Hand-over note: granite quarry, primary crushing

The quarry blasts hard granite and needs a stationary jaw crusher to bring it down to a size its belt conveyor can carry. The machine stands outdoors over that conveyor and is fed from above. We expect to sell 40 a year to sites like this one.

**What it must do**
- Take lumps of 500 mm, about 340 kg, and slabs up to 800 mm wide.
- Deliver at least 80 t/h with the outlet near 100 mm.
- Let the site's fitters set the outlet from 65 to 120 mm with hand tools, in steps of 15 mm or less.
- Survive tramp steel. Bucket teeth do get into the feed, and one must never cost more than a shift and a cheap part.
- Run in dust and rain, with grease by hand once a shift.

**What it must fit**
- Room over the conveyor: 2.6 m long, 2.3 m wide, 2.6 m high.
- Site crane: 20 t, and the machine should go in as one lift.
- Foundation: six M36 anchors in two rows 1280 mm apart, at 760 mm pitch along each row.
- Drive: the quarry's own 55 kW six-pole motor, standing beside the machine, with seven V-belts of section D to ISO 4183. The motor's pulley isn't ordered yet, so the speed is ours to choose.
- The quarry fences the wheels, belts and mouth itself.

**Money**
Works cost should stay under 95,000 euros. The buyer compares us with rebuilt machines, so special tooling has to pay for itself over 40 a year.

**Who makes it**
Our plate shop, with its own iron and steel foundry and machine shop. The foundry pours no manganese steel.

The designer's answer:

**Speed and force**

The motor and the falling stone set the speed. I plan for a stroke of about 25 mm at the outlet and 24 degrees between the jaws. Broken rock must then drop 25.5 / tan 24° = 57 mm while the jaw is open. Half a turn at 250 rpm lasts 0.12 s, in which a stone falls 71 mm. At 300 rpm it falls only 49 mm, so I take 250 rpm. At about 985 rpm the motor then needs a pulley of 375 mm datum diameter. The 24 degrees need a friction coefficient of tan 12° = 0.21 to hold a lump.

The motor gives 55 000 W / 26.2 rad/s = 2100 N m, or 13.2 kJ a turn. Spent over 25 mm, that is a mean force of 0.53 MN. I allow three times that as the peak: 1.6 MN, acting at the middle of the jaw plate. It is an estimate, and everything below rests on it, so it must be measured on the first machine.

**One toggle or two**

In a double-toggle machine the jaw hangs on a plain pivot, and a separate eccentric shaft behind it works the toggles. It wears its plates less. But two barrels of 300 mm radius need 600 mm between their axes, and my 2305 mm machine would grow to 2905 mm. The room is 2600 mm. So the jaw hangs directly on the eccentric, and one sloping toggle supports its foot. The price is some rubbing of the plates, because the jaw also moves up and down.

The crushing force acts 990 mm from the eccentric and the toggle's line passes 1011 mm from it, so the thrust is 1.6 × 990 / 1011 = 1.57 MN. Over the stroke and all settings I estimate up to 1.83 MN.

**Where the thrust goes**

The toggle's slope ranges from about 22 to 38 degrees over all settings. Against an upright rear beam, a thrust at 30 degrees would lift the toggle's block with 1.83 × sin 30° = 0.92 MN. I lean the whole box beam by 30 degrees. The worst mismatch is then 8 degrees, and the lift 0.25 MN. Two 3 degree wedges under guides hold the block down with an estimated 0.30 to 0.41 MN.

The outlet is set with 10 mm shims between block and beam, three in the pack and three spare on the frame. A screw alone would be quicker, but to carry 1.83 MN at 100 MPa it would need a core of 153 mm. So an M48 screw only moves the block while shims are changed, and end play at its collar keeps the crushing load off it. Each shim moves the outlet by 13 mm.

**The part that breaks**

Tramp steel should crush the toggle and nothing else. It is a straight strut of GJL-300 iron, 400 mm long and 80 mm thick, with bored windows that leave four necks of 18.5 × 80 mm. Together they have 5920 mm², so 1.83 MN gives 309 MPa. I estimate that they crush at 4.6 MN, 2.5 times the peak. Windows bored after casting make the necks repeatable, and a sling goes through them. Both ends are arcs of one 200 mm radius circle, so they roll on flat hardened seats without sliding and run dry.

Nothing fastens the toggle. A rod and spring pull the jaw's foot back against it. The spring gives 262 N/mm × 90 mm = 24 kN, where I estimate that the jaw's swing needs 15 to 20 kN.

**Frame**

A one-piece cast frame would need a pattern as large as the machine. For 40 a year I weld flame-cut S355, which needs none. The side walls are 50 mm thick. Under the shaft, after the guide's pocket and bolt hole, each keeps about 53 700 mm², and half the peak pulls it with 0.8 MN / 53 700 mm² = 15 MPa, before bending; that and the welds' fatigue are still to be calculated. The front wall is 75 mm, backed by five ribs. The lower halves of the bearing housings are steel castings welded into the walls, and each bearing stands over the middle of its wall so that it doesn't bend it. The frame is relieved, then milled and bored as one piece.

**Shaft, bearings and wheels**

Crushing and toggle thrust together press the shaft down hardest at the widest setting, with about 1.6 × sin 21° + 1.83 × sin 38° = 1.70 MN, or 0.85 MN for each frame bearing. At the root of the 220 mm journal, 120 mm from the bearing's middle, that bends the shaft with 0.85 MN × 120 mm / 1.045 × 10⁶ mm³ = 98 MPa, before the notch effect of its 5 mm fillet, which needs a fatigue sum before release. I choose 34CrNiMo6, with a throw of 18 mm.

The four spherical roller bearings are bought: 280 × 460 mm in the jaw, 240 × 400 mm in the frame. The pulley side locates the shaft and the jaw, and the other side floats. Grease enters at each bearing and leaves through labyrinths, taking dust with it. A seal behind each jaw bearing shuts the way into the barrel.

The belt pulley is itself a flywheel. Both wheels are 1500 mm in diameter and come from one iron pattern, which suits the cost aim; the pulley only has its grooves turned in. The plain wheel stores about 150 kJ, eleven turns' worth of work. Counterweights of 65 kg m offset most of the jaw's 4.4 t × 18 mm = 79 kg m.

**Jaw and wear plates**

The swing jaw is a ribbed steel box, cast in a full mould. Manganese steel would be my first choice for the wear plates, but our foundry pours none. I use cast 42CrMo4 at 40 HRC. Plate life is unproven and stays open: it needs a trial in granite, and the buyer must say what life he expects. Both jaw plates have the same dovetail at each end, so they can be turned when their lower teeth wear. A wedge holds each one, since bolt heads in the face would wear away. Cheek plates protect the walls.

**Building it**

Block, guides, screw and shims go into the finished frame first. Jaw, shaft, bearings and toggle are put together on trestles and lowered as one group, the foot hanging 5 degrees forward so that the toggle passes the block. Caps, return rod and spring follow, then the fixed plate and cheeks, and the wheels last.

**Check against the brief**

- Lumps of 500 mm, slabs of 800 mm: met. From tooth tip to opposite root the mouth varies from about 575 to 605 mm in a turn. Even from tip to tip it keeps 520 mm at the narrowest setting, and it is 900 mm wide.
- 80 t/h: to be tested. Each turn frees a slice of 0.9 × 0.057 × 0.108 m, which makes 83 m³/h, or 133 t/h at 1.6 t/m³ if it all falls out.
- Outlet 65 to 120 mm: met, with 57 to 135 mm from tooth tip to opposite root, in steps of 13 mm. The screw takes about 450 N m, or 300 N on a 1.5 m bar.
- Tramp steel: to be tested. A toggle must be broken before release, because its strength is estimated. At that load I expect the jaw's fillets to come close to yield; they must be calculated first, and enlarged if they do. Changing the toggle must be timed against a shift.
- Dust, rain, grease once a shift: to be tested, once each bearing's grease per shift is worked out.
- Room: met. It is 2305 mm long at the middle setting with the jaws closed, about 2375 mm at the widest one with them open, where the return rod reaches out furthest, 2023 mm wide and 2285 mm high.
- One 20 t lift: met, at an estimated 16.5 t.
- Anchors and belts: met, with six 42 mm holes on the given pitches and seven D grooves.
- 95,000 euros: not costed, nor is the patterns' payback; release waits for both. The plate frame, the shared wheel pattern and the cheap toggle serve it.

Two weak spots remain. At the widest setting the wedges have little in hand, 0.30 MN against 0.25 MN; their grip must be measured, and thicker studs fitted if it falls short. And if the spring's nut is wound right in at a middle setting, the spring sees about 630 MPa of shear; that travel is meant for the widest setting only, so after each change of the outlet the spring must be set back to 400 mm long, with the eccentric up.

design.py (build123d, millimetres) builds the pieces and their assembly, and ends with product, the parts list, where each made piece names the folder of its shop programs. Its other words: bodies: what moves as one, the first standing still; joins: how the copies of a body hold; joints: a tree, each at 0 in the pose drawn; after: joints that move first; holds_by: the pair that keeps a setting, or hand, or load; stops: copies that meet at the end of a range; loops: pins that close a linkage; couples: gears, screws, belts and cables; followers: pushed along until they touch; springs: their two ends; order: each copy with the way it comes from, and how far; show: about six seconds of the product at work; stands: false if it is held, hung or bolted down; mounted: what a wall, door or bench holds; comes_out: pulls right out; along: threaded on before the wire is fixed; yearly: how many are made in a year; spec: the ratings, loads, sizes and flows of such a product; turn: leaves its place by turning; tools: tool points with their payload; tolerances: datums, sizes and fits that matter, by piece. Part 1 of 4:

FILE: design.py
"""Single-toggle jaw crusher, feed opening 600 x 900.

x = 0 on the shaft's axis, +x toward the fixed jaw, -y the flywheel's side, z = 0 on the foundation.
It stands with the eccentric up, the jaws nearly closed and the outlet set to 95.
"""
import math
from functools import cache

from build123d import *


def sin(angle):
    return math.sin(math.radians(angle))


def cos(angle):
    return math.cos(math.radians(angle))


def tan(angle):
    return math.tan(math.radians(angle))


def swung(point, angle, origin=(0, 0)):
    """A point of a side view that is turned by angle and set at origin."""
    return (origin[0] + point[0] * cos(angle) - point[1] * sin(angle), origin[1] + point[0] * sin(angle) + point[1] * cos(angle))


# ---------------------------------------------------------------- frame
SIDES = (-1, 1)                             # flywheel side, pulley side
SHAFT_Z = 1535
FRONT, REAR, TOP = 1515, -745, 1480         # edges of the side walls
INSIDE, WALL_T = 500, 50
OUTSIDE = INSIDE + WALL_T
PLATE_T, WEB_T = 40, 30                     # flanges, ribs and gussets; uprights and webs
FOOT_IN, FOOT_OUT = 525, 705
ANCHOR_X, ANCHOR_Y, ANCHOR_D = (-420, 340, 1100), 640, 42     # for M36 anchor bolts
FOOT_GUSSET_X, FOOT_GUSSET = (-695, 5, 770, 1465), (152, 230)
LEDGE_W = 150
LEDGE_GUSSET_X, LEDGE_GUSSET = (692, 1148), (135, 235)
GUSSET_TOE, GUSSET_TIP, GUSSET_SNIPE = 55, 40, 55
HOOK_X = (1465, -695)
HOOK_W, HOOK_H, HOOK_R, HOOK_THROAT = 142, 240, 25, (73, 120)
HOOK_TIP, HOOK_TIP_W, HOOK_HEEL_W = 160, 32, 35
WINDOW, WINDOW_D = (512, 245), 160          # inspection hole, level with the jaw's toggle seat
SCREEN_D, SCREEN_T, SCREEN_SUNK, SCREEN_SCREW_R = 220, 2, 22, 95
SCREEN_RECESS_D, SCREEN_TAP = SCREEN_D + 4, (8, 16)
MESH_D, MESH_PITCH = 10, 13
SKIM = 5                                    # milled off the seating faces after welding
WELD_BEVEL = 20                             # for groove welds that are milled flush with those faces
FRONT_WALL_X, FRONT_WALL_T, FRONT_WALL_TOP = 1210, 80 - SKIM, 1548                  # outer face
FIXED_SEAT_X = FRONT_WALL_X - FRONT_WALL_T
RIB_0, RIB_PITCH, RIBS, RIB_BOW = 62, 312, 5, 40
RIB_Z = [RIB_0 + k * RIB_PITCH for k in range(RIBS)]
RIB_W = FRONT - FRONT_WALL_X
UPRIGHT_W, UPRIGHT_HOLLOW = 342, 27
LIP_TOP, LIP_SLOPE, LIP_W, LIP_HEEL_X, LIP_KNEE_Z = (1298, 1700), 40, 275, 1495, 1440
LIP_NOSE = swung((0, -PLATE_T), LIP_SLOPE, LIP_TOP)
# The rear beam leans with the toggle, so that the thrust meets the shims squarely and doesn't lift the block.
# Its own axes start at the toggle's rear end: x down along the way, z square to it. Block, wedges, shims and their screws are given in them too.
WAY_Z = -130                                # the milled way that the toggle block slides on
BED_Z, BED_T, BED_X = WAY_Z + SKIM, 50, (-765, 10)
THRUST_X, THRUST_T = -330, 80 - SKIM        # face that the shims lie on
BEAM_BACK, BEAM_H, BEAM_ROOM, BEAM_TOP_T = -750, 235, 165, 50
BEAM_W = THRUST_X - THRUST_T - BEAM_BACK - PLATE_T
BEAM_WEB_Y = 150
TIE_X, TIE_Z, TIE_H, TIE_RIB_W, TIE_RIB_PITCH = -685, 1290, 320, 150, 220      # upper rear channel
BRACKET_X, BRACKET_W, BRACKET_FOOT, BRACKET_CORNER = -125, 320, 100, 25             # the spring bracket hangs plumb under the bed, to so far below the rod
BRACKET_GUSSET_Y, BRACKET_GUSSET = 135, (95, 250)

# ---------------------------------------------------------------- shaft, bearings and seals
THROW = 18                                  # eccentricity
JAW_BEARING = (280, 460, 146)               # ISO 15 spherical roller bearing 23156 K
FRAME_BEARING = (240, 400, 128)             # ISO 15 spherical roller bearing 23148 K
BEARING_TAPER, WHEEL_TAPER = 1 / 12, 1 / 10 # on the diameter; the wheels' seats taper as in ISO 775
FRAME_SEAT_Y = INSIDE + WALL_T / 2          # each frame bearing stands over the middle of its wall, and doesn't bend it
JAW_BEARING_Y, FRAME_BEARING_Y = 204, FRAME_SEAT_Y - FRAME_BEARING[2] / 2           # inner faces
JAW_SEAT_Y, JAW_BEARING_END = JAW_BEARING_Y + JAW_BEARING[2] / 2, JAW_BEARING_Y + JAW_BEARING[2]
SHAFT_BODY_D, JOURNAL_D, WHEEL_BORE = 320, 220, 200           # the last at its taper's large end
ECCENTRIC_END, SHAFT_END, SHAFT_FILLET = 405, 968, 5
RING_THREAD, RING_THREAD_L = 275, 49        # M275 x 4: the jaw's labyrinth ring is the nut that drives its bearing up the taper
SPANNER_HOLE, SPANNER_HOLE_R = (10, 10), 152                  # four in that ring's back, for a pin spanner
OIL_PORT, OIL_DUCT_D, OIL_HOLE_D = (14, 16), 8, 6             # oil pumped in under an end plate floats the jaw bearing off its seat
OIL_GROOVE_Y, OIL_GROOVE_R, OIL_GROOVE_DEPTH = 301, 4, 1
SHRINK, TIGHT, SLIP = 0.09, 0.04, 0.06      # wheels go on warm; bearings, keys and sleeves are driven home cold; rings slide on
SPIGOT_PLAY, SLOT_PLAY, LEAD_IN, EDGE_BREAK = 0.1, 0.3, 2, 1  # covers and registers; milled slots; chamfers
SLEEVE_L, SLEEVE_PROUD, SLEEVE_NUT, TAB_WASHER = 172, 4, (300, 34), (312, 3)   # ISO 2982 adapter sleeve H3148
SLEEVE_SLIT, NUT_SLOT, TABS, TAB, TAB_BENT = 4, (10, 20), 19, (20, 18), 14          # one tab lies in the sleeve, one is bent into the nut
HOUSING_W, HOUSING_R, HOUSING_BODY = 190, 245, 150            # over the machined rings; over the cast body, flush with the cheeks inside
DRAFT, CAST_FILLET = 2, 5                   # on castings from a pattern
STOCK = 5                                   # on a casting's machined faces
SADDLE_HALF, SADDLE_DEPTH, SADDLE_FOOT, SADDLE_EAR = 395, 340, 140, 25
SADDLE_BEVEL = 70                           # on both faces, for a double groove weld to the wall
SADDLE_GROOVE = SADDLE_BEVEL - (HOUSING_BODY - WALL_T) / 2    # that weld's width in the wall's face
SADDLE_RIB_ANGLE, SADDLE_RIB = 35, (50, 330)                  # two ribs and two gussets fan out under each bearing
SADDLE_GUSSET_X, SADDLE_GUSSET = (-70, 70), (50, 380)
FAN_TIP, FAN_SNIPE = 15, 25                 # they run out thin, where their welds' toes are ground
SADDLE_RIB_R = SADDLE_FOOT * sin(SADDLE_RIB_ANGLE) + SADDLE_DEPTH * cos(SADDLE_RIB_ANGLE)
CAP_R, CAP_HALF, CAP_BOSS_H, CAP_SPOT_D = 255, 330, 120, 82                         # the spot faces take a socket
CAP_REGISTER = CAP_HALF - SPIGOT_PLAY
CAP_EYE_Z, CAP_EYE_R, CAP_EYE_D, CAP_EYE_ANGLE = 285, 38, 36, 25                    # two lifting lugs
CAP_STUD_X, CAP_STUD_L, STUD_IN, STUD_TAP = 285, 260, 60, 68
COVER_T, COVER_BOLT_R, COVER_BOLTS, COVER_TAP = 22, 222, 8, (16, 32)
COLLAR_D, COLLAR_T, COLLAR_PLAY = 420, 14, 0.5                # the inner cover's, in a groove of the split housing
STOP_PIN, STOP_PIN_SEAT, STOP_HOLE = (8, 30), (7.98, 18), (10, 15)                  # ISO 2338; pressed into that collar, it stands in a hole of the cap
COVER_O_RING, O_RING_GROOVE, O_RING_Z = (393, 4), (5.4, 3.1), 20                    # it seals and centres the inner cover in the housing
JAW_COVER_R, JAW_COVER_T, JAW_COVER_BOLT_R, JAW_COVER_TAP = 295, 25, 265, (20, 36)
LOCATING_T, END_PLAY = 5, 0.3               # rings locate both bearings on the pulley's side; the other two float so far each way
SPIGOT_WALL, RING_PLAY = 18, 0.4
COVER_SPIGOT = (HOUSING_W - FRAME_BEARING[2]) / 2 - LOCATING_T - END_PLAY
RETAINER_D, RETAINER_T, RETAINER_Y, RETAINER_GAP = 430, 25, 170, 1                  # behind each jaw bearing, close round the shaft
SEAL_D, SEAL_W = 360, 20                    # DIN 3760 A shaft seal in each retainer
JAW_BORE_Y = {-1: JAW_BEARING_Y - LOCATING_T, 1: JAW_BEARING_Y}                     # the shoulders in the jaw's barrel
MAZE_GAP, MAZE_TOOTH, MAZE_DEPTH, MAZE_STEPS, MAZE_FLANGE = 2, 6, 10, (15, 35), 45  # labyrinth, from the ring's sleeve outward
FRAME_RING_R, JAW_RING_R, RING_L, RING_FLANGE_T = 135, 160, 55, 14
RING_CORNER, RING_RECESS = SHAFT_FILLET + 1, 2 * SLEEVE_PROUD # they clear the shaft's fillet and the adapter sleeve
FRAME_RING_BORE, OUTER_RING_BORE = JOURNAL_D + SLIP, WHEEL_BORE + SHRINK + SLIP
NIPPLE_ANGLE, NIPPLE_BOSS, NIPPLE_BOSS_R = 135, 8, 18
NIPPLE_TAP, GREASE_D, GREASE_DEPTH = (10, 9), 6, 82

# ---------------------------------------------------------------- wheels
WHEEL_R, WHEEL_W, WHEEL_Y = 750, 275, 867.5
RIM_R, WHEEL_WEB_T, WHEEL_FILLET = 675, 45, 15
HUB_R, HUB_L = 213, 205
HUB_IN, HUB_OUT = WHEEL_Y - HUB_L / 2, WHEEL_Y + HUB_L / 2
WHEEL_HOLES, WHEEL_HOLE_D, WHEEL_HOLE_R = 6, 160, 445
GROOVES, GROOVE_PITCH, GROOVE_W, GROOVE_DEPTH, GROOVE_ANGLE = 7, 37, 32.6, 28, 38   # ISO 4183 section D
KEY_W, KEY_H, KEY_L, KEY_IN_SHAFT, KEY_IN_HUB = 45, 25, 180, 15, 10.4               # DIN 6885 A
KEYWAY = (KEY_W - TIGHT, KEY_L + 2 * SPIGOT_PLAY)             # width P9
KEY_SEAT_R = 95                             # those depths hold at the taper's middle; the key lies parallel to the axis
PULLER_R, PULLER_TAP = 114, (20, 40)        # four threads in each hub for a puller, under the end plate
END_PLATE_R, END_PLATE_T, END_BOLT_R = 130, 25, 54
END_TAP, CENTRE_HOLE = (20, 40), (10, 21.2, 24)               # DIN 332 A centre: pilot, mouth, depth
WEIGHT_R, WEIGHT_BEVEL = 664, 8
WEIGHT = dict(chord=572, half=305, thickness=40)
INNER_WEIGHT = dict(chord=480, half=430, thickness=50)        # the four weights set 65 kg m against eccentric and jaw
WEIGHT_BOLTS = [(x, -616) for x in (-148, 0, 148)]

# ---------------------------------------------------------------- jaws
# The swing jaw's own axes start at the eccentric: u square to its face, v up along it.
NIP = 24
ECCENTRIC = (0, SHAFT_Z + THROW)
JAW_HALF, BARREL_HALF, JAW_BODY_HALF = 365, 360, 410          # over the barrel's faces; over the barrel as cast; over the body
BARREL_R, BARREL_CORE_R, BARREL_MOUTH = 300, 208, (461, 3)    # a step at each mouth leads the bearing in
SHOULDER_V = -305                           # from here down the barrel widens to the body
SEAT_U, BACK_U = 220, -200                  # its face and its back
FACE_T, JAW_WALL, JAW_RIB = 70, 55, 70      # the box's front wall; its back and cross ribs; its sides and long ribs
KNEE, HAUNCH, PLATE_V, TOE_V = (BACK_U, -420), (-155, -1050), -1640, -1700          # the back tapers, so that the shims lift out past it
TOE_W = 35                                  # the toe falls back behind the plate, so that only the plates form the outlet
CELLS, CELL_W, CELL_L, CELL_V, CELL_FILLET = 3, 180, 260, -500, 20       # each way; the middle of the top row
CELL_DEPTHS = ((295, 280), (275, 255), (230, 70))             # at the top and the foot of each row
RIB_WINDOWS, CORE_HOLE = (150, 120, 70), (170, 80)            # the sand leaves through the ribs and the back
NECK_LIP, NECK_R, HEEL_BACKING = 175, 75, 75                  # the jaw's metal over its toggle seat, its blend into the back, and under the seat
JAW_LUG_V, JAW_LUG_R, JAW_LUG_D, JAW_LUG_SLOPE = 345, 50, 44, 30                    # lifting lugs
SHACKLE_HOLE, SHACKLE_D = (85, -1575), 44   # in the foot's ribs: a chain holds the jaw forward while the toggle is changed
JAW_PLATE_L, JAW_PLATE_HALF, JAW_PLATE_T = 1300, 445, 120
TOOTH_PITCH, TOOTH_H, TOOTH_LAND, TOOTH_R = 100, 40, 16, 12
VALLEYS, DOVETAIL = 10, 20                  # of the fixed plate; slope of both plates' ends
EDGE_HALF, EDGE_T = 495, 55                 # the fixed plate's edges lie behind the cheeks
RELIEF, RELIEF_GRID = (130, 240, 30), (215, 300, 4, 4)        # pockets in the plates' backs
RELIEF_DEPTH, RELIEF_DRAFT = 15, 20
KEY_SLOT, KEY_SLOT_FILLET = (15, KEY_W + 0.4, 200), 4         # short and rounded, so that it starts no crack
RUN_OUT_D, RUN_OUT_DEPTH = 56, 20           # cast hollows where its cutter starts and ends
SLING_SLOT, SLING_ROOM = (66, 30), 20       # a DIN 261 M24 T-bolt with an eye nut goes in from the face and turns behind it
FIXED_PLATE_Z, SEAT_W = 95, 75
WEDGE_BACK, WEDGE_FRONT, WEDGE_H, WEDGE_BOLT_UP, WEDGE_FLOOR = 15, 100, 70, 30, 70  # from the plate's top back edge
WEDGE_STOP, WEDGE_EYE = (50, 25), (16, 30)  # its abutment; its thread for a lifting eye
WEDGE_CHAMFER = 15                          # it clears the weld under that abutment over its whole draw
WEDGE_BOLT_Y, FIXED_BOLT_L, WEDGE_SLEEVE = 222, 330, (60, 110)                      # the nuts are tightened to 600 N m
WEDGE_BOLT_Z = FIXED_PLATE_Z + JAW_PLATE_L + WEDGE_BOLT_UP
WEDGE_BOLT_V = PLATE_V + JAW_PLATE_L + WEDGE_BOLT_UP
BROW_V, BROW_H = PLATE_V + JAW_PLATE_L + WEDGE_H, 70          # the swing jaw's abutment for its wedge
T_HEAD, T_POCKET, T_POCKET_R = (80, 36, 22), (100, 42), 11    # DIN 261 M36
MOVING_BOLT_L, SPOT_FACE, WEDGE_SPOT_D = 760, 5, 130
WEDGE_SPRING = dict(wire=25, outer=125, active_coils=3.5, free_length=205, fitted_length=180)  # 28 kN each
GUARD_U, GUARD_T, GUARD_V = 392, 25, (-265, 205)
GUARD_SCREW_Y, GUARD_SCREW_V = (-322, -107, 107, 322), (-138, 158)
GUARD_RIB_T, GUARD_TAP, GUARD_SUNK = 50, (12, 28), 15
GUARD_SEAT_U = GUARD_U - GUARD_T
GUARD_RIB_TIP, GUARD_RIB_ROOT = (GUARD_SEAT_U, GUARD_V[1] - 15), swung((BARREL_R, 0), 60)
CHEEK_T, CHEEK_TOP_T, CHEEK_TAPER_Z = 50, 20, 1430
CHEEK_FRONT = FIXED_SEAT_X - EDGE_T - 2
CHEEK_PEAK, CHEEK_PEAK_R, CHEEK_FRONT_Z, CHEEK_REAR = (932, 1629), 60, 1524, (410, 1536)
CHEEK_KNEE_Z, CHEEK_SPLIT, CHEEK_FOOT, CHEEK_GAP = 1340, (560, 765), (850, 80), 4
CHEEK_EYES, CHEEK_EYE_D = ((866, 1527), (615, 1485)), 105
CHEEK_SLING, CHEEK_SLING_ROOM = (880, 550), 80                # a lower cheek's T-bolt slot, over its centre of mass, and the room for the head to turn
CHEEK_REST_L = 190                          # a bar on the wall that a lower cheek stands on while it is bolted
UPPER_CHEEK_BOLTS = ((940, 1380), (574, 1318), (849, 885))
LOWER_CHEEK_BOLTS = ((889, 648), (965, 172))
CHEEK_BOLTS = UPPER_CHEEK_BOLTS + LOWER_CHEEK_BOLTS
CHEEK_POCKET, CHEEK_POCKET_DEPTH = (72, 48, 10), 22           # keeps the bolt's head from turning

# ---------------------------------------------------------------- toggle, setting and return
TOGGLE_L, TOGGLE_W, TOGGLE_T = 400, 618.5, 80
TOGGLE_SLOPE, SEAT_SLOPE = 26, 30           # seats and shims stand square to the middle of its swing
TOGGLE_NECKS, TOGGLE_NECK, TOGGLE_WINDOW_D = 4, 18.5, 138     # the necks crush at about 4.6 MN, 2.5 times the peak thrust
ROLL_RISE = (1.5, 2.5)                      # rolling lifts the middle of its front and rear end so far off their seats at the narrowest setting; they are drawn there
TOGGLE_FRONT = (375, WINDOW[1])             # it leaves the jaw 300 deep at its seat
TOGGLE_REAR = swung((-TOGGLE_L - sum(ROLL_RISE), 0), -TOGGLE_SLOPE, TOGGLE_FRONT)
INSERT_W, INSERT_T, INSERT_L = 220, 70, 620 # toggle seat
TRACK_W, TRACK_DEPTH, TRACK_SPLAY, TRACK_FILLET = TOGGLE_T, 20, 30, 3               # its flat floor, between two lips that are splayed for the jaw's swing
INSERT_DEPTH = INSERT_T - TRACK_DEPTH
INSERT_SCREWS = [(s, y) for s in (-66, 66) for y in (-200, 200)]
INSERT_LIP, INSERT_BACKING = 140, 140       # metal round the seat
INSERT_CORNER = 35                          # the slot's fillets, large because the jaw is in tension there, and the seat's chamfers that clear them
INSERT_TAP, INSERT_SUNK, KEEPER_TAP = (16, 32), 21, (12, 24)
KEEPER, KEEPER_T, KEEPER_SCREWS = (120, 65, 8), 10, ((-40, -45), (40, -45))
APRON_W, APRON_T, APRON_STRIP_W, APRON_STRIP_T = 71, 5, 46, 6
APRON_SCREWS, APRON_TAP = [((INSERT_W - APRON_STRIP_W) / 2, y) for y in (-270, -90, 90, 270)], (8, 16)
GUIDE_X, GUIDE_Z = (-115, 0, 115), 565
GUIDE_ENDS, GUIDE_TOP, GUIDE_CHIN, GUIDE_SOLE = (-235, 160), 50, -40, (-290, -45)   # from its middle bolt; its sole along the beam
GUIDE_T, GUIDE_SUNK, GUIDE_CORNER = 75, 20, 20                # let into the wall
GUIDE_PLAY = 0.5                            # in its pocket, whose upper and front edges it bears on
SHIMS, SPARE_SHIMS = 3, 3                   # in the pack and on the rear tie; each narrows the outlet by 13, from 135 to 57
SHIM_T, SHIM_HALF, SHIM_H = 10, 400, 240
HANDLE, HANDLE_CORNER, HAND_HOLE = (150, 80), 25, (110, 36)
BLOCK_BACK = THRUST_X + SHIMS * SHIM_T
BLOCK_H, BLOCK_HALF, BLOCK_WALL, BLOCK_BROW = 260, 310, 50, 200                     # behind its brow the top falls to the shims' height
BLOCK_PLAY, BLOCK_CHAMFER = 1.5, 10         # it clears the walls as welded, and the welds
BLOCK_EAR_W, BLOCK_EAR_H = 165, 80          # its milled ears under the guides
BLOCK_CELL, BLOCK_CELL_Y = (105, 170), 135
BLOCK_EYE_X, BLOCK_EYE = 150, (24, 40)      # thread for a lifting eye
GIB_X, GIB_L, GIB_W, GIB_SLOPE = -275, 205, 56, 3             # a wedge between each ear and its guide clamps the block on its way
GIB_Y, GIB_H, GIB_STUD_UP, GIB_CORNER = 464, 50, 25, 4        # its height at the thin end
GIB_STUD, GIB_TAP, GIB_HOLE_D = (24, 560), (24, 40), 28       # its stud is jammed at the thread's end, and drawn tight behind the beam with 250 N m
GIB_Z = WAY_Z + BLOCK_EAR_H
JACK_Z, JACK_D, JACK_IN, JACK_TAP = -10, 48, 90, 130          # it screws into the toggle block
JACK_COLLAR, JACK_HEAD, JACK_PLAY = (70, 20), (36, 40), 0.5   # the collar's end play leaves all load to the shims
JACK_L = BLOCK_BACK + JACK_IN - BEAM_BACK + JACK_PLAY
THRUST_CAP_D, THRUST_CAP_T, THRUST_CAP_SCREW_R = 160, 42, 57
JACK_NECK, JACK_THREAD, JACK_LEAD = THRUST_CAP_T + 25, JACK_TAP + 10, 4
JACK_RUN_OUT = 10                           # the cutter's radius at the foot of the square
DRAW_Y, DRAW_L = 270, 620
ROD_PIN = (240, 120)
PIN_D, LUG_R, LUG_T, LUG_GAP, LUG_BOSS = 40, 42, 40, 52, (33, 5)                    # the clevis, over its milled bosses
LUG_ROOT = (ROD_PIN[0] + 95, ROD_PIN[1] + 5)
PIN_GRIP, PIN_HEAD, PIN_THREAD, PIN_RELIEF = LUG_GAP + 2 * LUG_T, (60, 16), (30, 66), (25, 7)
EYE_R, EYE_W, EYE_FLAT, EYE_BUSH_D, BUSH_PRESS = 45, 50, 55, 50, 0.05
EYE_L, EYE_SHANK_D, EYE_FILLET = 130, 60, 20
ROD_D, ROD_L, ROD_THREADS, THREAD_LEAD = 36, 915, (100, 250), 3                     # 45 of thread or more stand out of the free spring at every setting
SPRING = dict(wire=32, outer=210, active_coils=7, free_length=490, fitted_length=400)          # 24 kN where the jaw's swing needs 15 to 20 to keep the toggle seated
SPRING_DISC_T, SPRING_RIM, SPRING_BOSS_H, SPRING_BOSS_TAPER = 20, 3, 20, 3          # seat and caps
SPRING_SPIGOT, SPRING_SEAT_BORE = (135, 30), 115              # the squat spring carries the rod, which swings clear in this bore
SPRING_X = BRACKET_X - SPRING_DISC_T
SPRING_END = SPRING_X - SPRING["fitted_length"]

# ---------------------------------------------------------------- ISO fasteners
PITCH = {8: 1.25, 10: 1, 12: 1.75, 14: 1.5, 16: 2, 20: 2.5, 24: 3, 30: 3.5, 36: 4, 48: 5, RING_THREAD: 4}
CLEAR = {8: 9, 12: 13.5, 16: 17.5, 20: 22, 24: 26, 30: 33, 36: 39, 48: 52}
FLATS = {8: 13, 12: 18, 16: 24, 20: 30, 24: 36, 30: 46, 36: 55}
HEAD_H = {8: 5.3, 12: 7.5, 16: 10, 20: 12.5, 24: 15, 30: 18.7, 36: 22.5}
NUT_H = {24: 21.5, 30: 25.6, 36: 31}
LOCKING_COLLAR = {24: (33.8, 28.8, 7.2)}    # on an ISO 7040 nut
WASHER = {24: (25, 44, 4), 30: (31, 56, 4), 36: (37, 66, 5)}
LOCK_WASHER = {8: (8.1, 14.8, 2), 12: (12.2, 21.1, 2.5), 16: (16.2, 27.4, 3.5), 20: (20.2, 33.6, 4), 30: (30.5, 48.2, 6), 36: (36.5, 58.2, 6)}       # DIN 127 B, pressed flat
NARROW_WASHER = {12: (12.2, 18, 2.5), 16: (16.2, 24.4, 3.5)}  # DIN 7980 lock washers for cap screws, pressed flat
SOCKET, COUNTERBORE = {12: (18, 10), 16: (24, 14)}, {12: 20, 16: 26}
END_BOLT, THROUGH_BOLT, WEIGHT_BOLT, GUARD_SCREW = (20, 60), (30, 150), (30, 200), (12, 35)      # thread and length
SCREEN_SCREW, APRON_SCREW, KEEPER_SCREW, SEAT_SCREW = (8, 16), (8, 25), (12, 30), (16, 70)
COVER_BOLT, STOW_BOLT = (16, 50), (36, 110) # the first comes out behind a wheel's hub; the second takes all six shims

UP = (Align.CENTER, Align.CENTER, Align.MIN)
DOWN = (Align.CENTER, Align.CENTER, Align.MAX)
CORNER = (Align.MIN, Align.MIN)
CUT = Mode.SUBTRACT


# ================================================================ places and shared features
def side_view(y=0):
    """The x-z plane at y; it extrudes toward -y."""
    return Plane.XZ.offset(-y)


def at(point, y=0, angle=0):
    """A place given in the side view, turned in it by angle."""
    return Pos(point[0], y, point[1]) * Rot(0, -angle, 0)


def outward(side, y, point=(0, SHAFT_Z)):
    """On that side, y from the middle: z points outward and y up."""
    return Plane((point[0], side * y, point[1]), x_dir=(-side, 0, 0), z_dir=(0, side, 0)).location


def inward(side, y, point=(0, SHAFT_Z)):
    return outward(-side, -y, point)


def forward(x, y, z):
    """z points to the front and y up."""
    return Plane((x, y, z), x_dir=(0, 1, 0), z_dir=(1, 0, 0)).location


def rearward(x, y, z):
    return Plane((x, y, z), x_dir=(0, -1, 0), z_dir=(-1, 0, 0)).location


def upright(x, y, z, thickness):
    """A plate that stands in the side view, centred on y."""
    return Pos(x, y + thickness / 2, z) * Rot(90, 0, 0)


def on_wall(side, x, z, way):
    """A gusset centred on x, square to a side wall's outer face; it runs up (1) or down (-1) from z."""
    return Plane((x, side * OUTSIDE, z), x_dir=(0, side, 0), z_dir=(side * way, 0, 0)).location * Pos(0, 0, -PLATE_T / 2)


def in_jaw(point):
    """A point of the side view in the swing jaw's own axes."""
    return swung((point[0] - ECCENTRIC[0], point[1] - ECCENTRIC[1]), -NIP)


def bolt_circle(radius, count=COVER_BOLTS, start=22.5):
    return [swung((radius, 0), start + k * 360 / count) for k in range(count)]


def under_lip(x):
    """Height of the feed lip's underside."""
    return LIP_NOSE[1] - (LIP_NOSE[0] - x) * tan(LIP_SLOPE)


def on_beam(point):
    """A point of the rear beam's own axes in the side view."""
    return swung(point, -SEAT_SLOPE, TOGGLE_REAR)


def under_bed(x):
    """Height of the rear beam's underside."""
    edge = on_beam((0, BED_Z - BED_T))
    return edge[1] + (edge[0] - x) * tan(SEAT_SLOPE)


def wedge_height(x):
    """Of a block wedge, so far from its thin end."""
    return GIB_H + x * tan(GIB_SLOPE)


def guide_corners(play=0):
    """Of a block guide, or with play of its pocket, about its middle bolt."""
    rear, front = GUIDE_ENDS
    sole = [on_beam((x - play, GIB_Z + wedge_height(x - GIB_X) - play)) for x in GUIDE_SOLE]
    return [*[(x, z - GUIDE_Z) for x, z in sole], (front, GUIDE_CHIN - play), (front, GUIDE_TOP), (rear - play, GUIDE_TOP)]


END_BOLTS = bolt_circle(END_BOLT_R, 3, 90)
PULLER_HOLES, SPANNER_HOLES = bolt_circle(PULLER_R, 4, 45), bolt_circle(SPANNER_HOLE_R, 4, 45)
SCREEN_SCREWS = bolt_circle(SCREEN_SCREW_R, 4, 45)
THRUST_CAP_SCREWS = bolt_circle(THRUST_CAP_SCREW_R, 4, 45)
BEAM_BOLTS = ((-DRAW_Y, 36), (0, JACK_D), (DRAW_Y, 36))
STOW_HOLES = [(s * DRAW_Y, TIE_H / 2) for s in SIDES]
BEAM_HOLES = [(y, JACK_Z - BED_Z, CLEAR[d]) for y, d in BEAM_BOLTS]
GIB_HOLES = [(s * GIB_Y, GIB_Z + GIB_STUD_UP - BED_Z, GIB_HOLE_D) for s in SIDES]
JAW_INSERT_ANGLE = 90 - SEAT_SLOPE - NIP
BLOCK_L = -BLOCK_BACK
JAW_INSERT = at(in_jaw(TOGGLE_FRONT), 0, JAW_INSERT_ANGLE) * Pos(0, 0, TRACK_DEPTH)       # a seat's z points along the toggle
BLOCK_INSERT = at((BLOCK_L, -WAY_Z), 0, -90) * Pos(0, 0, TRACK_DEPTH)
SADDLE_FLANK = [(SADDLE_FOOT, -SADDLE_DEPTH), (SADDLE_HALF, (SADDLE_HALF - SADDLE_FOOT) * tan(SADDLE_RIB_ANGLE) - SADDLE_DEPTH), (SADDLE_HALF, SADDLE_EAR)]
SADDLE_OUTLINE = [*SADDLE_FLANK, *[(-x, z) for x, z in reversed(SADDLE_FLANK)]]
CAP_EYES = [swung((0, CAP_EYE_Z), s * CAP_EYE_ANGLE) for s in SIDES]
COLLAR_BACK = FRAME_BEARING[2] / 2 + LOCATING_T + COLLAR_T    # from the bearing's middle


def section(points, plane=Plane.XZ):
    """A closed outline to revolve or extrude."""
    with BuildSketch(plane) as sketch:
        Polygon(*points, align=None)
    return sketch.sketch


def rounded_outline(points, radius):
    with BuildSketch() as sketch:
        Polygon(*points, align=None)
        fillet(sketch.vertices(), radius)
    return sketch.sketch


def drilled_depth(d, depth):
    """Of the core hole under a blind thread."""
    return depth + 3 * PITCH[d]


@cache
def tapped(d, depth, point=118):
    """What drill and tap take out of a blind hole, from z = 0 down."""
    core, floor = (d - PITCH[d]) / 2, drilled_depth(d, depth)
    with BuildPart() as hole:
        revolve(section([(0, 0), (d / 2, 0), (d / 2, -depth), (core, -depth), (core, -floor), (0, -floor - core * tan(90 - point / 2))]), Axis.Z)
    return hole.part


@cache
def drilled(d, depth):
    """A blind hole with the drill's point, from z = 0 down."""
    with BuildPart() as hole:
        revolve(section([(0, 1), (d / 2, 1), (d / 2, -depth), (0, -depth - d / 2 / tan(59))]), Axis.Z)
    return hole.part


@cache
def grease_way():
    """M10 x 1 port for a DIN 71412 nipple, and the passage to the bearing's groove."""
    with BuildPart() as hole:
        add(tapped(*NIPPLE_TAP))
        Cylinder(GREASE_D / 2, GREASE_DEPTH, align=DOWN)
    return hole.part


@cache
def nipple_boss():
    """Cast on a round wall, with its face at z = 0."""
    with BuildPart() as boss:
        Cone(NIPPLE_BOSS_R + 2 * NIPPLE_BOSS, NIPPLE_BOSS_R, 2 * NIPPLE_BOSS, align=DOWN)
    return boss.part


@cache
def insert_recess():
    """The slot and tapped holes that take a toggle seat."""
    with BuildPart() as recess:
        with Locations((0, 0, -INSERT_T)):
            Box(INSERT_W + SLOT_PLAY, 2 * INSIDE, INSERT_T + TRACK_DEPTH, align=UP)
            fillet(recess.edges().filter_by(Axis.Y).group_by(Axis.Z)[0], INSERT_CORNER)
            with Locations(*INSERT_SCREWS):
                add(tapped(*INSERT_TAP))
    return recess.part


@cache
def key_pocket():
    """DIN 6885 A keyway along y, in a face at z = 0."""
    with BuildPart() as pocket:
        with BuildSketch():
            SlotOverall(KEYWAY[1], KEYWAY[0], rotation=90)
        extrude(amount=KEY_IN_SHAFT, both=True)
    return pocket.part


@cache
def cast_hole(d, length):
    """A hole along z that the sand forms, drafted both ways from the parting at z = 0."""
    mouth = d / 2 + length / 2 * tan(DRAFT)
    with BuildPart() as hole:
        revolve(section([(0, -length / 2), (mouth, -length / 2), (d / 2, 0), (mouth, length / 2), (0, length / 2)]), Axis.Z)
    return hole.part


def drafted(outline, width):
    """An outline that is drawn out both ways from the parting at z = 0."""
    with BuildPart() as body:
        extrude(outline, width / 2, taper=DRAFT)
        mirror(about=Plane.XY)
    return body.part


def flat(points, thickness):
    """A plate cut to an outline."""
    with BuildPart() as plate:
        extrude(section(points, Plane.XY), thickness)
    return plate.part


def cross_plate(height, thickness, holes=(), width=2 * INSIDE):
    """A rectangular plate, centred across its width; holes are (across, up, diameter)."""
    with BuildPart() as plate:
        with BuildSketch():
            Rectangle(width, height, align=(Align.CENTER, Align.MIN))
            for across, up, d in holes:
                with Locations((across, up)):
                    Circle(d / 2, mode=CUT)
        extrude(amount=thickness)
    return plate.part


def gusset(width, height, tip=GUSSET_TIP, snipe=GUSSET_SNIPE, lean=0):
    """A gusset with its inner corner sniped to clear the weld; lean closes that corner from square."""
    toe = width * tan(lean)
    with BuildPart() as plate:
        with BuildSketch():
            Polygon((0, 0), (width, toe), (width, max(toe, 0) + GUSSET_TOE), (tip, height), (0, height), align=None)
            Circle(snipe, mode=CUT)
        extrude(amount=PLATE_T)
    return plate.part


def tube(bore, outside, length):
    with BuildPart() as ring:
        with BuildSketch():
            Circle(outside / 2)
            Circle(bore / 2, mode=CUT)
        extrude(amount=length)
    return ring.part


def rims(builder, d, z=None):
    """The circular edges of that diameter; with z, those that lie so far from the middle."""
    return [e for e in builder.edges().filter_by(GeomType.CIRCLE) if abs(e.radius - d / 2) < 0.001 and (z is None or abs(abs(e.arc_center.Z) - z) < 0.001)]


def other_hand(part, plane):
    with BuildPart() as mirrored:
        mirror(part, about=plane)
    return mirrored.part


# ================================================================ frame
def make_near_side_wall():
    """Drawn as seen from outside; z = 0 is its inner face."""
    with BuildPart() as wall:
        with BuildSketch():
            with Locations((REAR, PLATE_T)):
                Rectangle(FRONT - REAR, TOP - PLATE_T, align=CORNER)
            with Locations((0, SHAFT_Z)):
                Polygon(*SADDLE_OUTLINE, align=None, mode=CUT)
            with Locations(WINDOW):
                Circle(WINDOW_D / 2, mode=CUT)
            with Locations(*CHEEK_BOLTS, *[(x, GUIDE_Z) for x in GUIDE_X]):
                Circle(CLEAR[30] / 2, mode=CUT)
        extrude(amount=WALL_T)
        with BuildSketch():                 # the pocket takes the guide's upward thrust
            with Locations((0, GUIDE_Z)):
                add(rounded_outline(guide_corners(GUIDE_PLAY), GUIDE_CORNER))
        extrude(amount=GUIDE_SUNK, mode=CUT)
        with Locations((*WINDOW, SCREEN_SUNK)):
            Cylinder(SCREEN_RECESS_D / 2, SCREEN_SUNK, align=DOWN, mode=CUT)
            with Locations(*SCREEN_SCREWS):
                add(tapped(*SCREEN_TAP), rotation=(180, 0, 0), mode=CUT)
    return wall.part


def make_far_side_wall():
    return other_hand(make_near_side_wall(), Plane.XY)


def make_far_foot_flange():
    """y = 0 is its inner edge, z = 0 its milled sole."""
    with BuildPart() as flange:
        with BuildSketch():
            with Locations((REAR, 0)):
                Rectangle(FRONT - REAR, FOOT_OUT - FOOT_IN, align=CORNER)
            with Locations(*[(x, ANCHOR_Y - FOOT_IN) for x in ANCHOR_X]):
                Circle(ANCHOR_D / 2, mode=CUT)
        extrude(amount=PLATE_T)
    return flange.part


def make_near_foot_flange():
    return other_hand(make_far_foot_flange(), Plane.XZ)


def make_foot_gusset():
    return gusset(*FOOT_GUSSET)


def make_ledge():
    return flat([(SADDLE_HALF, 0), (FRONT, 0), (FRONT, LEDGE_W), (SADDLE_HALF, LEDGE_W)], PLATE_T)


def make_ledge_gusset():
    return gusset(*LEDGE_GUSSET)


def make_saddle_gusset():
    return gusset(*SADDLE_GUSSET, FAN_TIP, FAN_SNIPE, lean=-45)


def make_saddle_rib():
    return gusset(*SADDLE_RIB, FAN_TIP, FAN_SNIPE, lean=-45)


def make_lifting_hook():
    """y runs down the wall; the sling lies in the round throat."""
    out, down = HOOK_THROAT
    with BuildPart() as hook:
        with BuildSketch():
            Polygon((0, 0), (HOOK_W, 0), (HOOK_W, HOOK_TIP), (HOOK_W - HOOK_TIP_W, HOOK_TIP), (out + HOOK_R, down),
                    (out - HOOK_R, down), (HOOK_HEEL_W, HOOK_H), (0, HOOK_H), align=None)
            with Locations(HOOK_THROAT):
                Circle(HOOK_R, mode=CUT)
        extrude(amount=PLATE_T)
    return hook.part


def make_front_wall():
    """z = 0 is the face that the fixed jaw plate lies on; its sides are bevelled for groove welds, its top to go under the feed lip."""
    with BuildPart() as wall:
        add(cross_plate(FRONT_WALL_TOP - PLATE_T, FRONT_WALL_T, [(s * WEDGE_BOLT_Y, WEDGE_BOLT_Z - PLATE_T, CLEAR[36]) for s in SIDES]))
        chamfer(wall.edges().filter_by(Axis.Y).group_by(Axis.Z)[0], WELD_BEVEL)
        low, high = under_lip(FIXED_SEAT_X) - PLATE_T, under_lip(FRONT_WALL_X) - PLATE_T
        extrude(section([(low, 0), (high, FRONT_WALL_T), (high, 0)], Plane.YZ), INSIDE, both=True, mode=CUT)
        with Locations((0, FIXED_PLATE_Z + JAW_PLATE_L / 2 - PLATE_T)):
            add(key_pocket(), mode=CUT)
    return wall.part


def make_front_rib():
    with BuildPart() as rib:
        with BuildSketch():
            with BuildLine():
                Polyline((RIB_W, -INSIDE), (0, -INSIDE), (0, INSIDE), (RIB_W, INSIDE))
                ThreePointArc((RIB_W, INSIDE), (RIB_W + RIB_BOW, 0), (RIB_W, -INSIDE))
            make_face()
        extrude(amount=PLATE_T)
    return rib.part


def make_front_upright():
    height = RIB_PITCH - PLATE_T
    with BuildPart() as plate:
        with BuildSketch():
            with BuildLine():
                Polyline((UPRIGHT_W, 0), (0, 0), (0, height), (UPRIGHT_W, height))
                ThreePointArc((UPRIGHT_W, height), (UPRIGHT_W - UPRIGHT_HOLLOW, height / 2), (UPRIGHT_W, 0))
            make_face()
        extrude(amount=WEB_T)
    return plate.part


def make_feed_lip():
    return flat([(-LIP_W, -INSIDE), (0, -INSIDE), (0, INSIDE), (-LIP_W, INSIDE)], PLATE_T)


def make_lip_side_gusset():
    corners = [(LIP_TOP[0] - (LIP_TOP[1] - TOP) / tan(LIP_SLOPE), TOP), (LIP_HEEL_X, TOP), LIP_NOSE, LIP_TOP]
    return flat([(x - FRONT_WALL_X, z - TOP) for x, z in corners], PLATE_T)


def make_lip_middle_gusset():
    foot = RIB_Z[-1] + PLATE_T
    corners = [(FRONT_WALL_X, foot), (FRONT, foot), (FRONT, LIP_KNEE_Z), LIP_NOSE, (FRONT_WALL_X, under_lip(FRONT_WALL_X))]
    return flat([(x - FRONT_WALL_X, z - foot) for x, z in corners], WEB_T)


def make_plate_seat():
    """The dovetailed bar that the fixed jaw plate stands in; its back is bevelled for a groove weld above and below."""
    drop, run_out = FIXED_PLATE_Z - PLATE_T, WELD_BEVEL / (1 - tan(DOVETAIL))
    with BuildPart() as bar:
        with BuildSketch(side_view()):
            Polygon((0, WELD_BEVEL - drop), (WELD_BEVEL, -drop), (SEAT_W, -drop), *[(x, x * tan(DOVETAIL)) for x in (SEAT_W, run_out)], (0, -WELD_BEVEL), align=None)
        extrude(amount=JAW_PLATE_HALF, both=True)
    return bar.part


def make_wedge_stop():
    with BuildPart() as bar:
        Box(WEDGE_STOP[0], 2 * JAW_PLATE_HALF, WEDGE_STOP[1], align=(Align.MIN, Align.CENTER, Align.MIN))
    return bar.part


def make_cheek_rest():
    with BuildPart() as bar:
        Box(CHEEK_REST_L, PLATE_T, CHEEK_FOOT[1] - PLATE_T, align=(Align.MIN, Align.CENTER, Align.MAX))
    return bar.part


def make_beam_bed():
    """Its way is groove welded to the side walls, and milled square to the thrust wall."""
    with BuildPart() as bed:
        add(cross_plate(BED_X[1] - BED_X[0], BED_T))
        with Locations((0, THRUST_X - BED_X[0], BED_T)):
            Box(2 * INSIDE, BED_X[1] - THRUST_X, SKIM, align=(Align.CENTER, Align.MIN, Align.MAX), mode=CUT)
        for s in SIDES:
            groove = [(s * INSIDE, BED_T - SKIM - WELD_BEVEL), (s * INSIDE, BED_T), (s * (INSIDE - SKIM - WELD_BEVEL), BED_T)]
            extrude(section(groove[::s], side_view(BED_X[1] - BED_X[0])), BED_X[1] - THRUST_X, mode=CUT)
    return bed.part


def make_thrust_wall():
    """z = 0 is the face that the shims lie on; it is bevelled for groove welds to the bed and both side walls."""
    with BuildPart() as wall:
        add(cross_plate(BEAM_H, THRUST_T, [*BEAM_HOLES, *GIB_HOLES]))
        chamfer(wall.faces().sort_by(Axis.Z)[0].outer_wire().edges().sort_by(Axis.Y)[:-1], WELD_BEVEL)
    return wall.part


def make_beam_back():
    """Tapped M16 for the thrust cap."""
    return cross_plate(BEAM_H, PLATE_T, [*BEAM_HOLES, *GIB_HOLES, *[(across, JACK_Z - BED_Z + up, 16) for across, up in THRUST_CAP_SCREWS]])


def make_beam_top():
    """It carries half of the toggle's thrust into the side walls, and is bevelled for groove welds to them."""
    with BuildPart() as plate:
        add(cross_plate(BEAM_W, BEAM_TOP_T))
        chamfer(plate.edges().filter_by(Axis.Y).group_by(Axis.Z)[-1], 2 * WELD_BEVEL)
    return plate.part


def make_beam_web():
    return cross_plate(BEAM_ROOM, WEB_T, width=BEAM_W)


def make_rear_tie():
    """Tapped for the two bolts that the spare shims hang on."""
    return cross_plate(TIE_H, PLATE_T, [(*place, STOW_BOLT[0]) for place in STOW_HOLES])


def make_tie_rib():
    return cross_plate(TIE_RIB_W, WEB_T)


def make_spring_bracket():
    """It hangs under the beam's bed, to whose slope its top is bevelled; the origin is on the tension rod."""
    top, low = [under_bed(BRACKET_X + t) - ROD_PIN[1] for t in (0, PLATE_T)]
    with BuildPart() as bracket:
        with BuildSketch() as outline:
            with Locations((0, top)):
                Rectangle(BRACKET_W, top + BRACKET_FOOT, align=(Align.CENTER, Align.MAX))
            fillet(outline.vertices().group_by(Axis.Y)[0], BRACKET_CORNER)
            Circle(SPRING_SPIGOT[0] / 2, mode=CUT)
        extrude(amount=PLATE_T)
        extrude(section([(top, 0), (top, PLATE_T), (low, PLATE_T)], Plane.YZ), BRACKET_W / 2, both=True, mode=CUT)
    return bracket.part


def make_bracket_gusset():
    return gusset(*BRACKET_GUSSET, snipe=FAN_SNIPE, lean=-SEAT_SLOPE)


def housing_bore():
    """The bearing's seat, H7, with the inner cover's groove, and on the outer side, +y, the threads for the cover bolts."""
    with BuildPart() as bore:
        Cylinder(FRAME_BEARING[1] / 2, HOUSING_W, rotation=(90, 0, 0))
        with Locations(outward(1, -COLLAR_BACK, (0, 0))):
            Cylinder(COLLAR_D / 2 + COLLAR_PLAY, COLLAR_T + COLLAR_PLAY, align=UP)
        with Locations(outward(1, HOUSING_W / 2, (0, 0))), Locations(*bolt_circle(COVER_BOLT_R)):
            add(tapped(*COVER_TAP))
    return bore.part


def housing_rings(stock=0):
    """The raised rings that the covers lie on, one on each side of the body."""
    foot, top = HOUSING_BODY / 2, HOUSING_W / 2 + stock
    with BuildPart() as rings:
        with BuildSketch() as ring:
            Polygon((0, foot - 1), (HOUSING_R + CAST_FILLET + 1, foot - 1), (HOUSING_R + CAST_FILLET + 1, foot), (HOUSING_R, foot),
                    (HOUSING_R - (top - foot) * tan(DRAFT), top), (0, top), align=None)
            fillet(ring.vertices().sort_by_distance((HOUSING_R, foot, 0))[0], CAST_FILLET)
            mirror(about=Plane.XZ)
        revolve(axis=Axis.Y)
    return rings.part


def make_bearing_saddle():
    """The lower half of a frame bearing's housing; the cap sits between its ears. The origin is the bearing's centre."""
    with BuildPart() as saddle:
        extrude(section(SADDLE_OUTLINE), HOUSING_BODY / 2, both=True)
        chamfer([edge for face in saddle.faces().filter_by(Axis.Y) for edge in face.edges().sort_by(Axis.Z)[:-1]], SADDLE_BEVEL)
        add(housing_rings())
        Box(2 * CAP_HALF, HOUSING_W, 2 * HOUSING_R, align=UP, mode=CUT)             # joint and register
        add(housing_bore(), mode=CUT)
        with Locations(*[(s * CAP_STUD_X, 0, 0) for s in SIDES]):
            add(tapped(36, STUD_TAP), mode=CUT)
    return saddle.part


def cap_casting():
    """Arch, stud bosses, lifting lugs and grease boss, with stock on the joint and the register. It parts at y = 0."""
    with BuildPart() as cap:
        with BuildSketch(mode=Mode.PRIVATE) as arch:
            Circle(CAP_R)
            Rectangle(2 * (CAP_REGISTER + STOCK), 2 * (CAP_BOSS_H + SPOT_FACE))
            fillet([v for v in arch.vertices() if CAP_R / 2 < abs(v.X) < CAP_R], 3 * CAST_FILLET)
            split(bisect_by=side_view(-STOCK), keep=Keep.BOTTOM)
        add(drafted(arch.sketch, HOUSING_BODY), rotation=(90, 0, 0))
        with BuildSketch(mode=Mode.PRIVATE) as lug:
            SlotCenterPoint((0, CAP_EYE_Z - CAP_EYE_R), (0, CAP_EYE_Z), 2 * CAP_EYE_R)
        with Locations(*[Rot(0, s * CAP_EYE_ANGLE, 0) for s in SIDES]):
            add(drafted(lug.sketch, WEB_T), rotation=(90, 0, 0))
        fillet(cap.edges(Select.NEW), CAST_FILLET)
        with Locations(CAP_NIPPLE):
            add(nipple_boss())
    return cap.part


def make_bearing_cap():
    with BuildPart() as cap:
        add(cap_casting())
        add(housing_rings())
        Box(2 * CAP_REGISTER, HOUSING_W, 2 * HOUSING_R, align=UP, mode=Mode.INTERSECT)      # joint and register
        add(housing_bore(), mode=CUT)
        with Locations(*map(at, CAP_EYES)):
            Cylinder(CAP_EYE_D / 2, WEB_T, rotation=(90, 0, 0), mode=CUT)
        with Locations(*[(s * CAP_STUD_X, 0, CAP_BOSS_H) for s in SIDES]):
            Cylinder(CLEAR[36] / 2, CAP_BOSS_H, align=DOWN, mode=CUT)
            Cylinder(CAP_SPOT_D / 2, CAP_BOSS_H, align=UP, mode=CUT)
        with Locations(CAP_NIPPLE):
            add(grease_way(), mode=CUT)
        with Locations(CAP_STOP):
            add(drilled(*STOP_HOLE), mode=CUT)
    return cap.part

def make_screen():
    rows = range(-WINDOW_D // MESH_PITCH, WINDOW_D // MESH_PITCH)
    grid = [((i + j % 2 / 2) * MESH_PITCH, j * MESH_PITCH * sin(60)) for i in rows for j in rows]
    with BuildPart() as screen:
        with BuildSketch():
            Circle(SCREEN_D / 2)
            with Locations(*[p for p in grid if math.hypot(*p) < (WINDOW_D - MESH_D) / 2]):
                Circle(MESH_D / 2, mode=CUT)
            with Locations(*SCREEN_SCREWS):
                Circle(CLEAR[8] / 2, mode=CUT)
        extrude(amount=SCREEN_T)
    return screen.part


CAP_NIPPLE = Pos(0, 0, CAP_R + NIPPLE_BOSS)
CAP_STOP = Pos(0, COLLAR_T / 2 - COLLAR_BACK, COLLAR_D / 2 + COLLAR_PLAY) * Rot(180, 0, 0)
JAW_NIPPLES = [at(swung((BARREL_R + NIPPLE_BOSS, 0), NIPPLE_ANGLE), s * JAW_SEAT_Y, NIPPLE_ANGLE - 90) for s in SIDES]


# ================================================================ shaft, seals and wheels
def jaw_seat_r(y):
    """Of a jaw bearing's taper. Each is ground to its own bearing, for a drive-up of 1.8 to the shoulder; 1.1 of it is drawn"""
    return (JAW_BEARING[0] + SHRINK + (JAW_BEARING_END - y) * BEARING_TAPER) / 2


def wheel_seat_r(y):
    """Of a wheel's taper. Each is ground to its own hub, which cold stands 0.7 to 1.1 off the labyrinth ring."""
    return (WHEEL_BORE + SHRINK - (y - HUB_IN) * WHEEL_TAPER) / 2


JOURNAL_END, TAPER_END = HUB_IN - RING_L, JAW_BEARING_END - LEAD_IN
# Outlines (radius, end) from the middle outward
ECCENTRIC_STEPS = [(SHAFT_BODY_D / 2, JAW_BEARING_Y - LEAD_IN), (SHAFT_BODY_D / 2 - LEAD_IN, JAW_BEARING_Y), *[(jaw_seat_r(y), y) for y in (JAW_BEARING_Y, TAPER_END)],
                   (RING_THREAD / 2, JAW_BEARING_END + LEAD_IN), (RING_THREAD / 2, ECCENTRIC_END - THREAD_LEAD), (RING_THREAD / 2 - THREAD_LEAD, ECCENTRIC_END)]
JOURNAL_STEPS = [(JOURNAL_D / 2, JOURNAL_END - LEAD_IN), (JOURNAL_D / 2 - LEAD_IN, JOURNAL_END), (wheel_seat_r(HUB_IN), JOURNAL_END),
                 *[(wheel_seat_r(y), y) for y in (HUB_IN, SHAFT_END - LEAD_IN)], (wheel_seat_r(SHAFT_END) - LEAD_IN, SHAFT_END)]
SHAFT_SHOULDERS = [ECCENTRIC_STEPS[2], (JOURNAL_D / 2, ECCENTRIC_END), JOURNAL_STEPS[2]]
OIL_GROOVE_MIDDLE = jaw_seat_r(OIL_GROOVE_Y) - OIL_GROOVE_DEPTH + OIL_GROOVE_R
OIL_DUCT_L = SHAFT_END - OIL_GROOVE_Y + OIL_DUCT_D
CENTRE_PROFILE = [(CENTRE_HOLE[1] / 2, 0), (CENTRE_HOLE[0] / 2, (CENTRE_HOLE[0] - CENTRE_HOLE[1]) / 2 / tan(30)), (CENTRE_HOLE[0] / 2, -CENTRE_HOLE[2]),
                  (0, -CENTRE_HOLE[2] - CENTRE_HOLE[0] / 2 / tan(59))]


@cache
def centre_hole():
    with BuildPart() as hole:
        revolve(section([(0, 0), *CENTRE_PROFILE]), Axis.Z)
    return hole.part


def make_eccentric_shaft():
    """Along z, with the throw and the keyways toward +y."""
    with BuildPart() as shaft:
        for steps, throw in ((ECCENTRIC_STEPS, THROW), (JOURNAL_STEPS, 0)):
            half = [*steps, (0, steps[-1][1])]
            revolve(section([*half, *[(r, -z) for r, z in reversed(half)]], side_view(throw)), Axis((0, throw, 0), (0, 0, 1)))
        fillet([e for r, z in SHAFT_SHOULDERS for e in rims(shaft, 2 * r, z)], SHAFT_FILLET)
        with Locations(*[Pos(0, KEY_SEAT_R, s * WHEEL_Y) * Rot(-90, 0, 0) for s in SIDES]):
            add(key_pocket(), mode=CUT)
        with Locations(Pos(0, 0, SHAFT_END), Pos(0, 0, -SHAFT_END) * Rot(0, 180, 0)):
            add(centre_hole(), mode=CUT)
            with Locations(*END_BOLTS):
                add(tapped(*END_TAP), mode=CUT)
            with Locations((0, -END_BOLT_R)):                 # M14 x 1.5 port for the oil pump
                add(tapped(*OIL_PORT), mode=CUT)
                Cylinder(OIL_DUCT_D / 2, OIL_DUCT_L, align=DOWN, mode=CUT)
        with Locations(*[(0, -END_BOLT_R, s * OIL_GROOVE_Y) for s in SIDES]):
            Cylinder(OIL_HOLE_D / 2, JAW_BEARING[0] / 2, rotation=(90, 0, 0), align=UP, mode=CUT)
        with Locations(*[(0, THROW, s * OIL_GROOVE_Y) for s in SIDES]):
            Torus(OIL_GROOVE_MIDDLE, OIL_GROOVE_R, mode=CUT)
    return shaft.part


def maze_flanks(sleeve_r):
    """The radii of the flanks of a labyrinth ring's teeth, from its sleeve outward."""
    return [sleeve_r + step + s * MAZE_TOOTH / 2 for step in MAZE_STEPS for s in SIDES]


def labyrinth_ring(bore, sleeve_r, length, corner=LEAD_IN, recess_r=0):
    """It turns with the shaft and is clamped endwise; z = 0 is the back of its flange, whose teeth run in the cover's grooves."""
    flanks = maze_flanks(sleeve_r)
    with BuildPart() as ring:
        revolve(section([(bore / 2 + RING_CORNER, 0), (sleeve_r + MAZE_FLANGE, 0), (sleeve_r + MAZE_FLANGE, RING_FLANGE_T), (sleeve_r, RING_FLANGE_T),
                         (sleeve_r, length), (bore / 2 + corner, length), (bore / 2, length - corner), (bore / 2, RING_CORNER)]), Axis.Z)
        with Locations((0, 0, RING_FLANGE_T)):
            for inner, outer in zip(flanks[::2], flanks[1::2]):
                add(tube(2 * inner, 2 * outer, MAZE_DEPTH))
        if recess_r:
            with Locations((0, 0, length)):
                Cylinder(recess_r, RING_RECESS, align=DOWN, mode=CUT)
    return ring.part


JAW_RING_Y = JAW_HALF + JAW_COVER_T + MAZE_GAP + RING_FLANGE_T
JAW_RING_L = JAW_RING_Y - JAW_BEARING_END


def make_jaw_labyrinth_ring():
    """The jaw bearing's nut. It stands proud of the eccentric's end, where the frame's ring presses on it and keeps it from unscrewing."""
    with BuildPart() as ring:
        add(labyrinth_ring(RING_THREAD, JAW_RING_R, JAW_RING_L, recess_r=JAW_BEARING[0] / 2 + LEAD_IN))
        with Locations(*SPANNER_HOLES):
            add(drilled(*SPANNER_HOLE), rotation=(180, 0, 0), mode=CUT)
    return ring.part


def make_frame_labyrinth_ring():
    """The sleeve nut drives the frame bearing up against it; its recess clears the end of the adapter sleeve."""
    return labyrinth_ring(FRAME_RING_BORE, FRAME_RING_R, RING_L, recess_r=FRAME_RING_R - RING_RECESS)


def make_outer_labyrinth_ring():
    """The wheel's hub clamps it against the journal's shoulder."""
    return labyrinth_ring(OUTER_RING_BORE, FRAME_RING_R, RING_L, RING_CORNER)


def maze_grooves(sleeve_r):
    """Inner and outer radius of each groove that a labyrinth ring's tooth runs in."""
    flanks = maze_flanks(sleeve_r)
    return [(inner - MAZE_GAP, outer + MAZE_GAP) for inner, outer in zip(flanks[::2], flanks[1::2])]


def maze(sleeve_r):
    """Those grooves, from their floor up."""
    with BuildPart() as grooves:
        for inner, outer in maze_grooves(sleeve_r):
            add(tube(2 * inner, 2 * outer, MAZE_DEPTH))
    return grooves.part


def grease_room(room, spigot, roof):
    """The hollow of a cover; it is turned, so that no sand reaches the bearing."""
    with BuildPart() as hollow:
        with Locations((0, 0, roof)):
            Cylinder(room, roof + spigot, align=DOWN)
        fillet(hollow.edges().group_by(Axis.Z)[-1], CAST_FILLET)
    return hollow.part
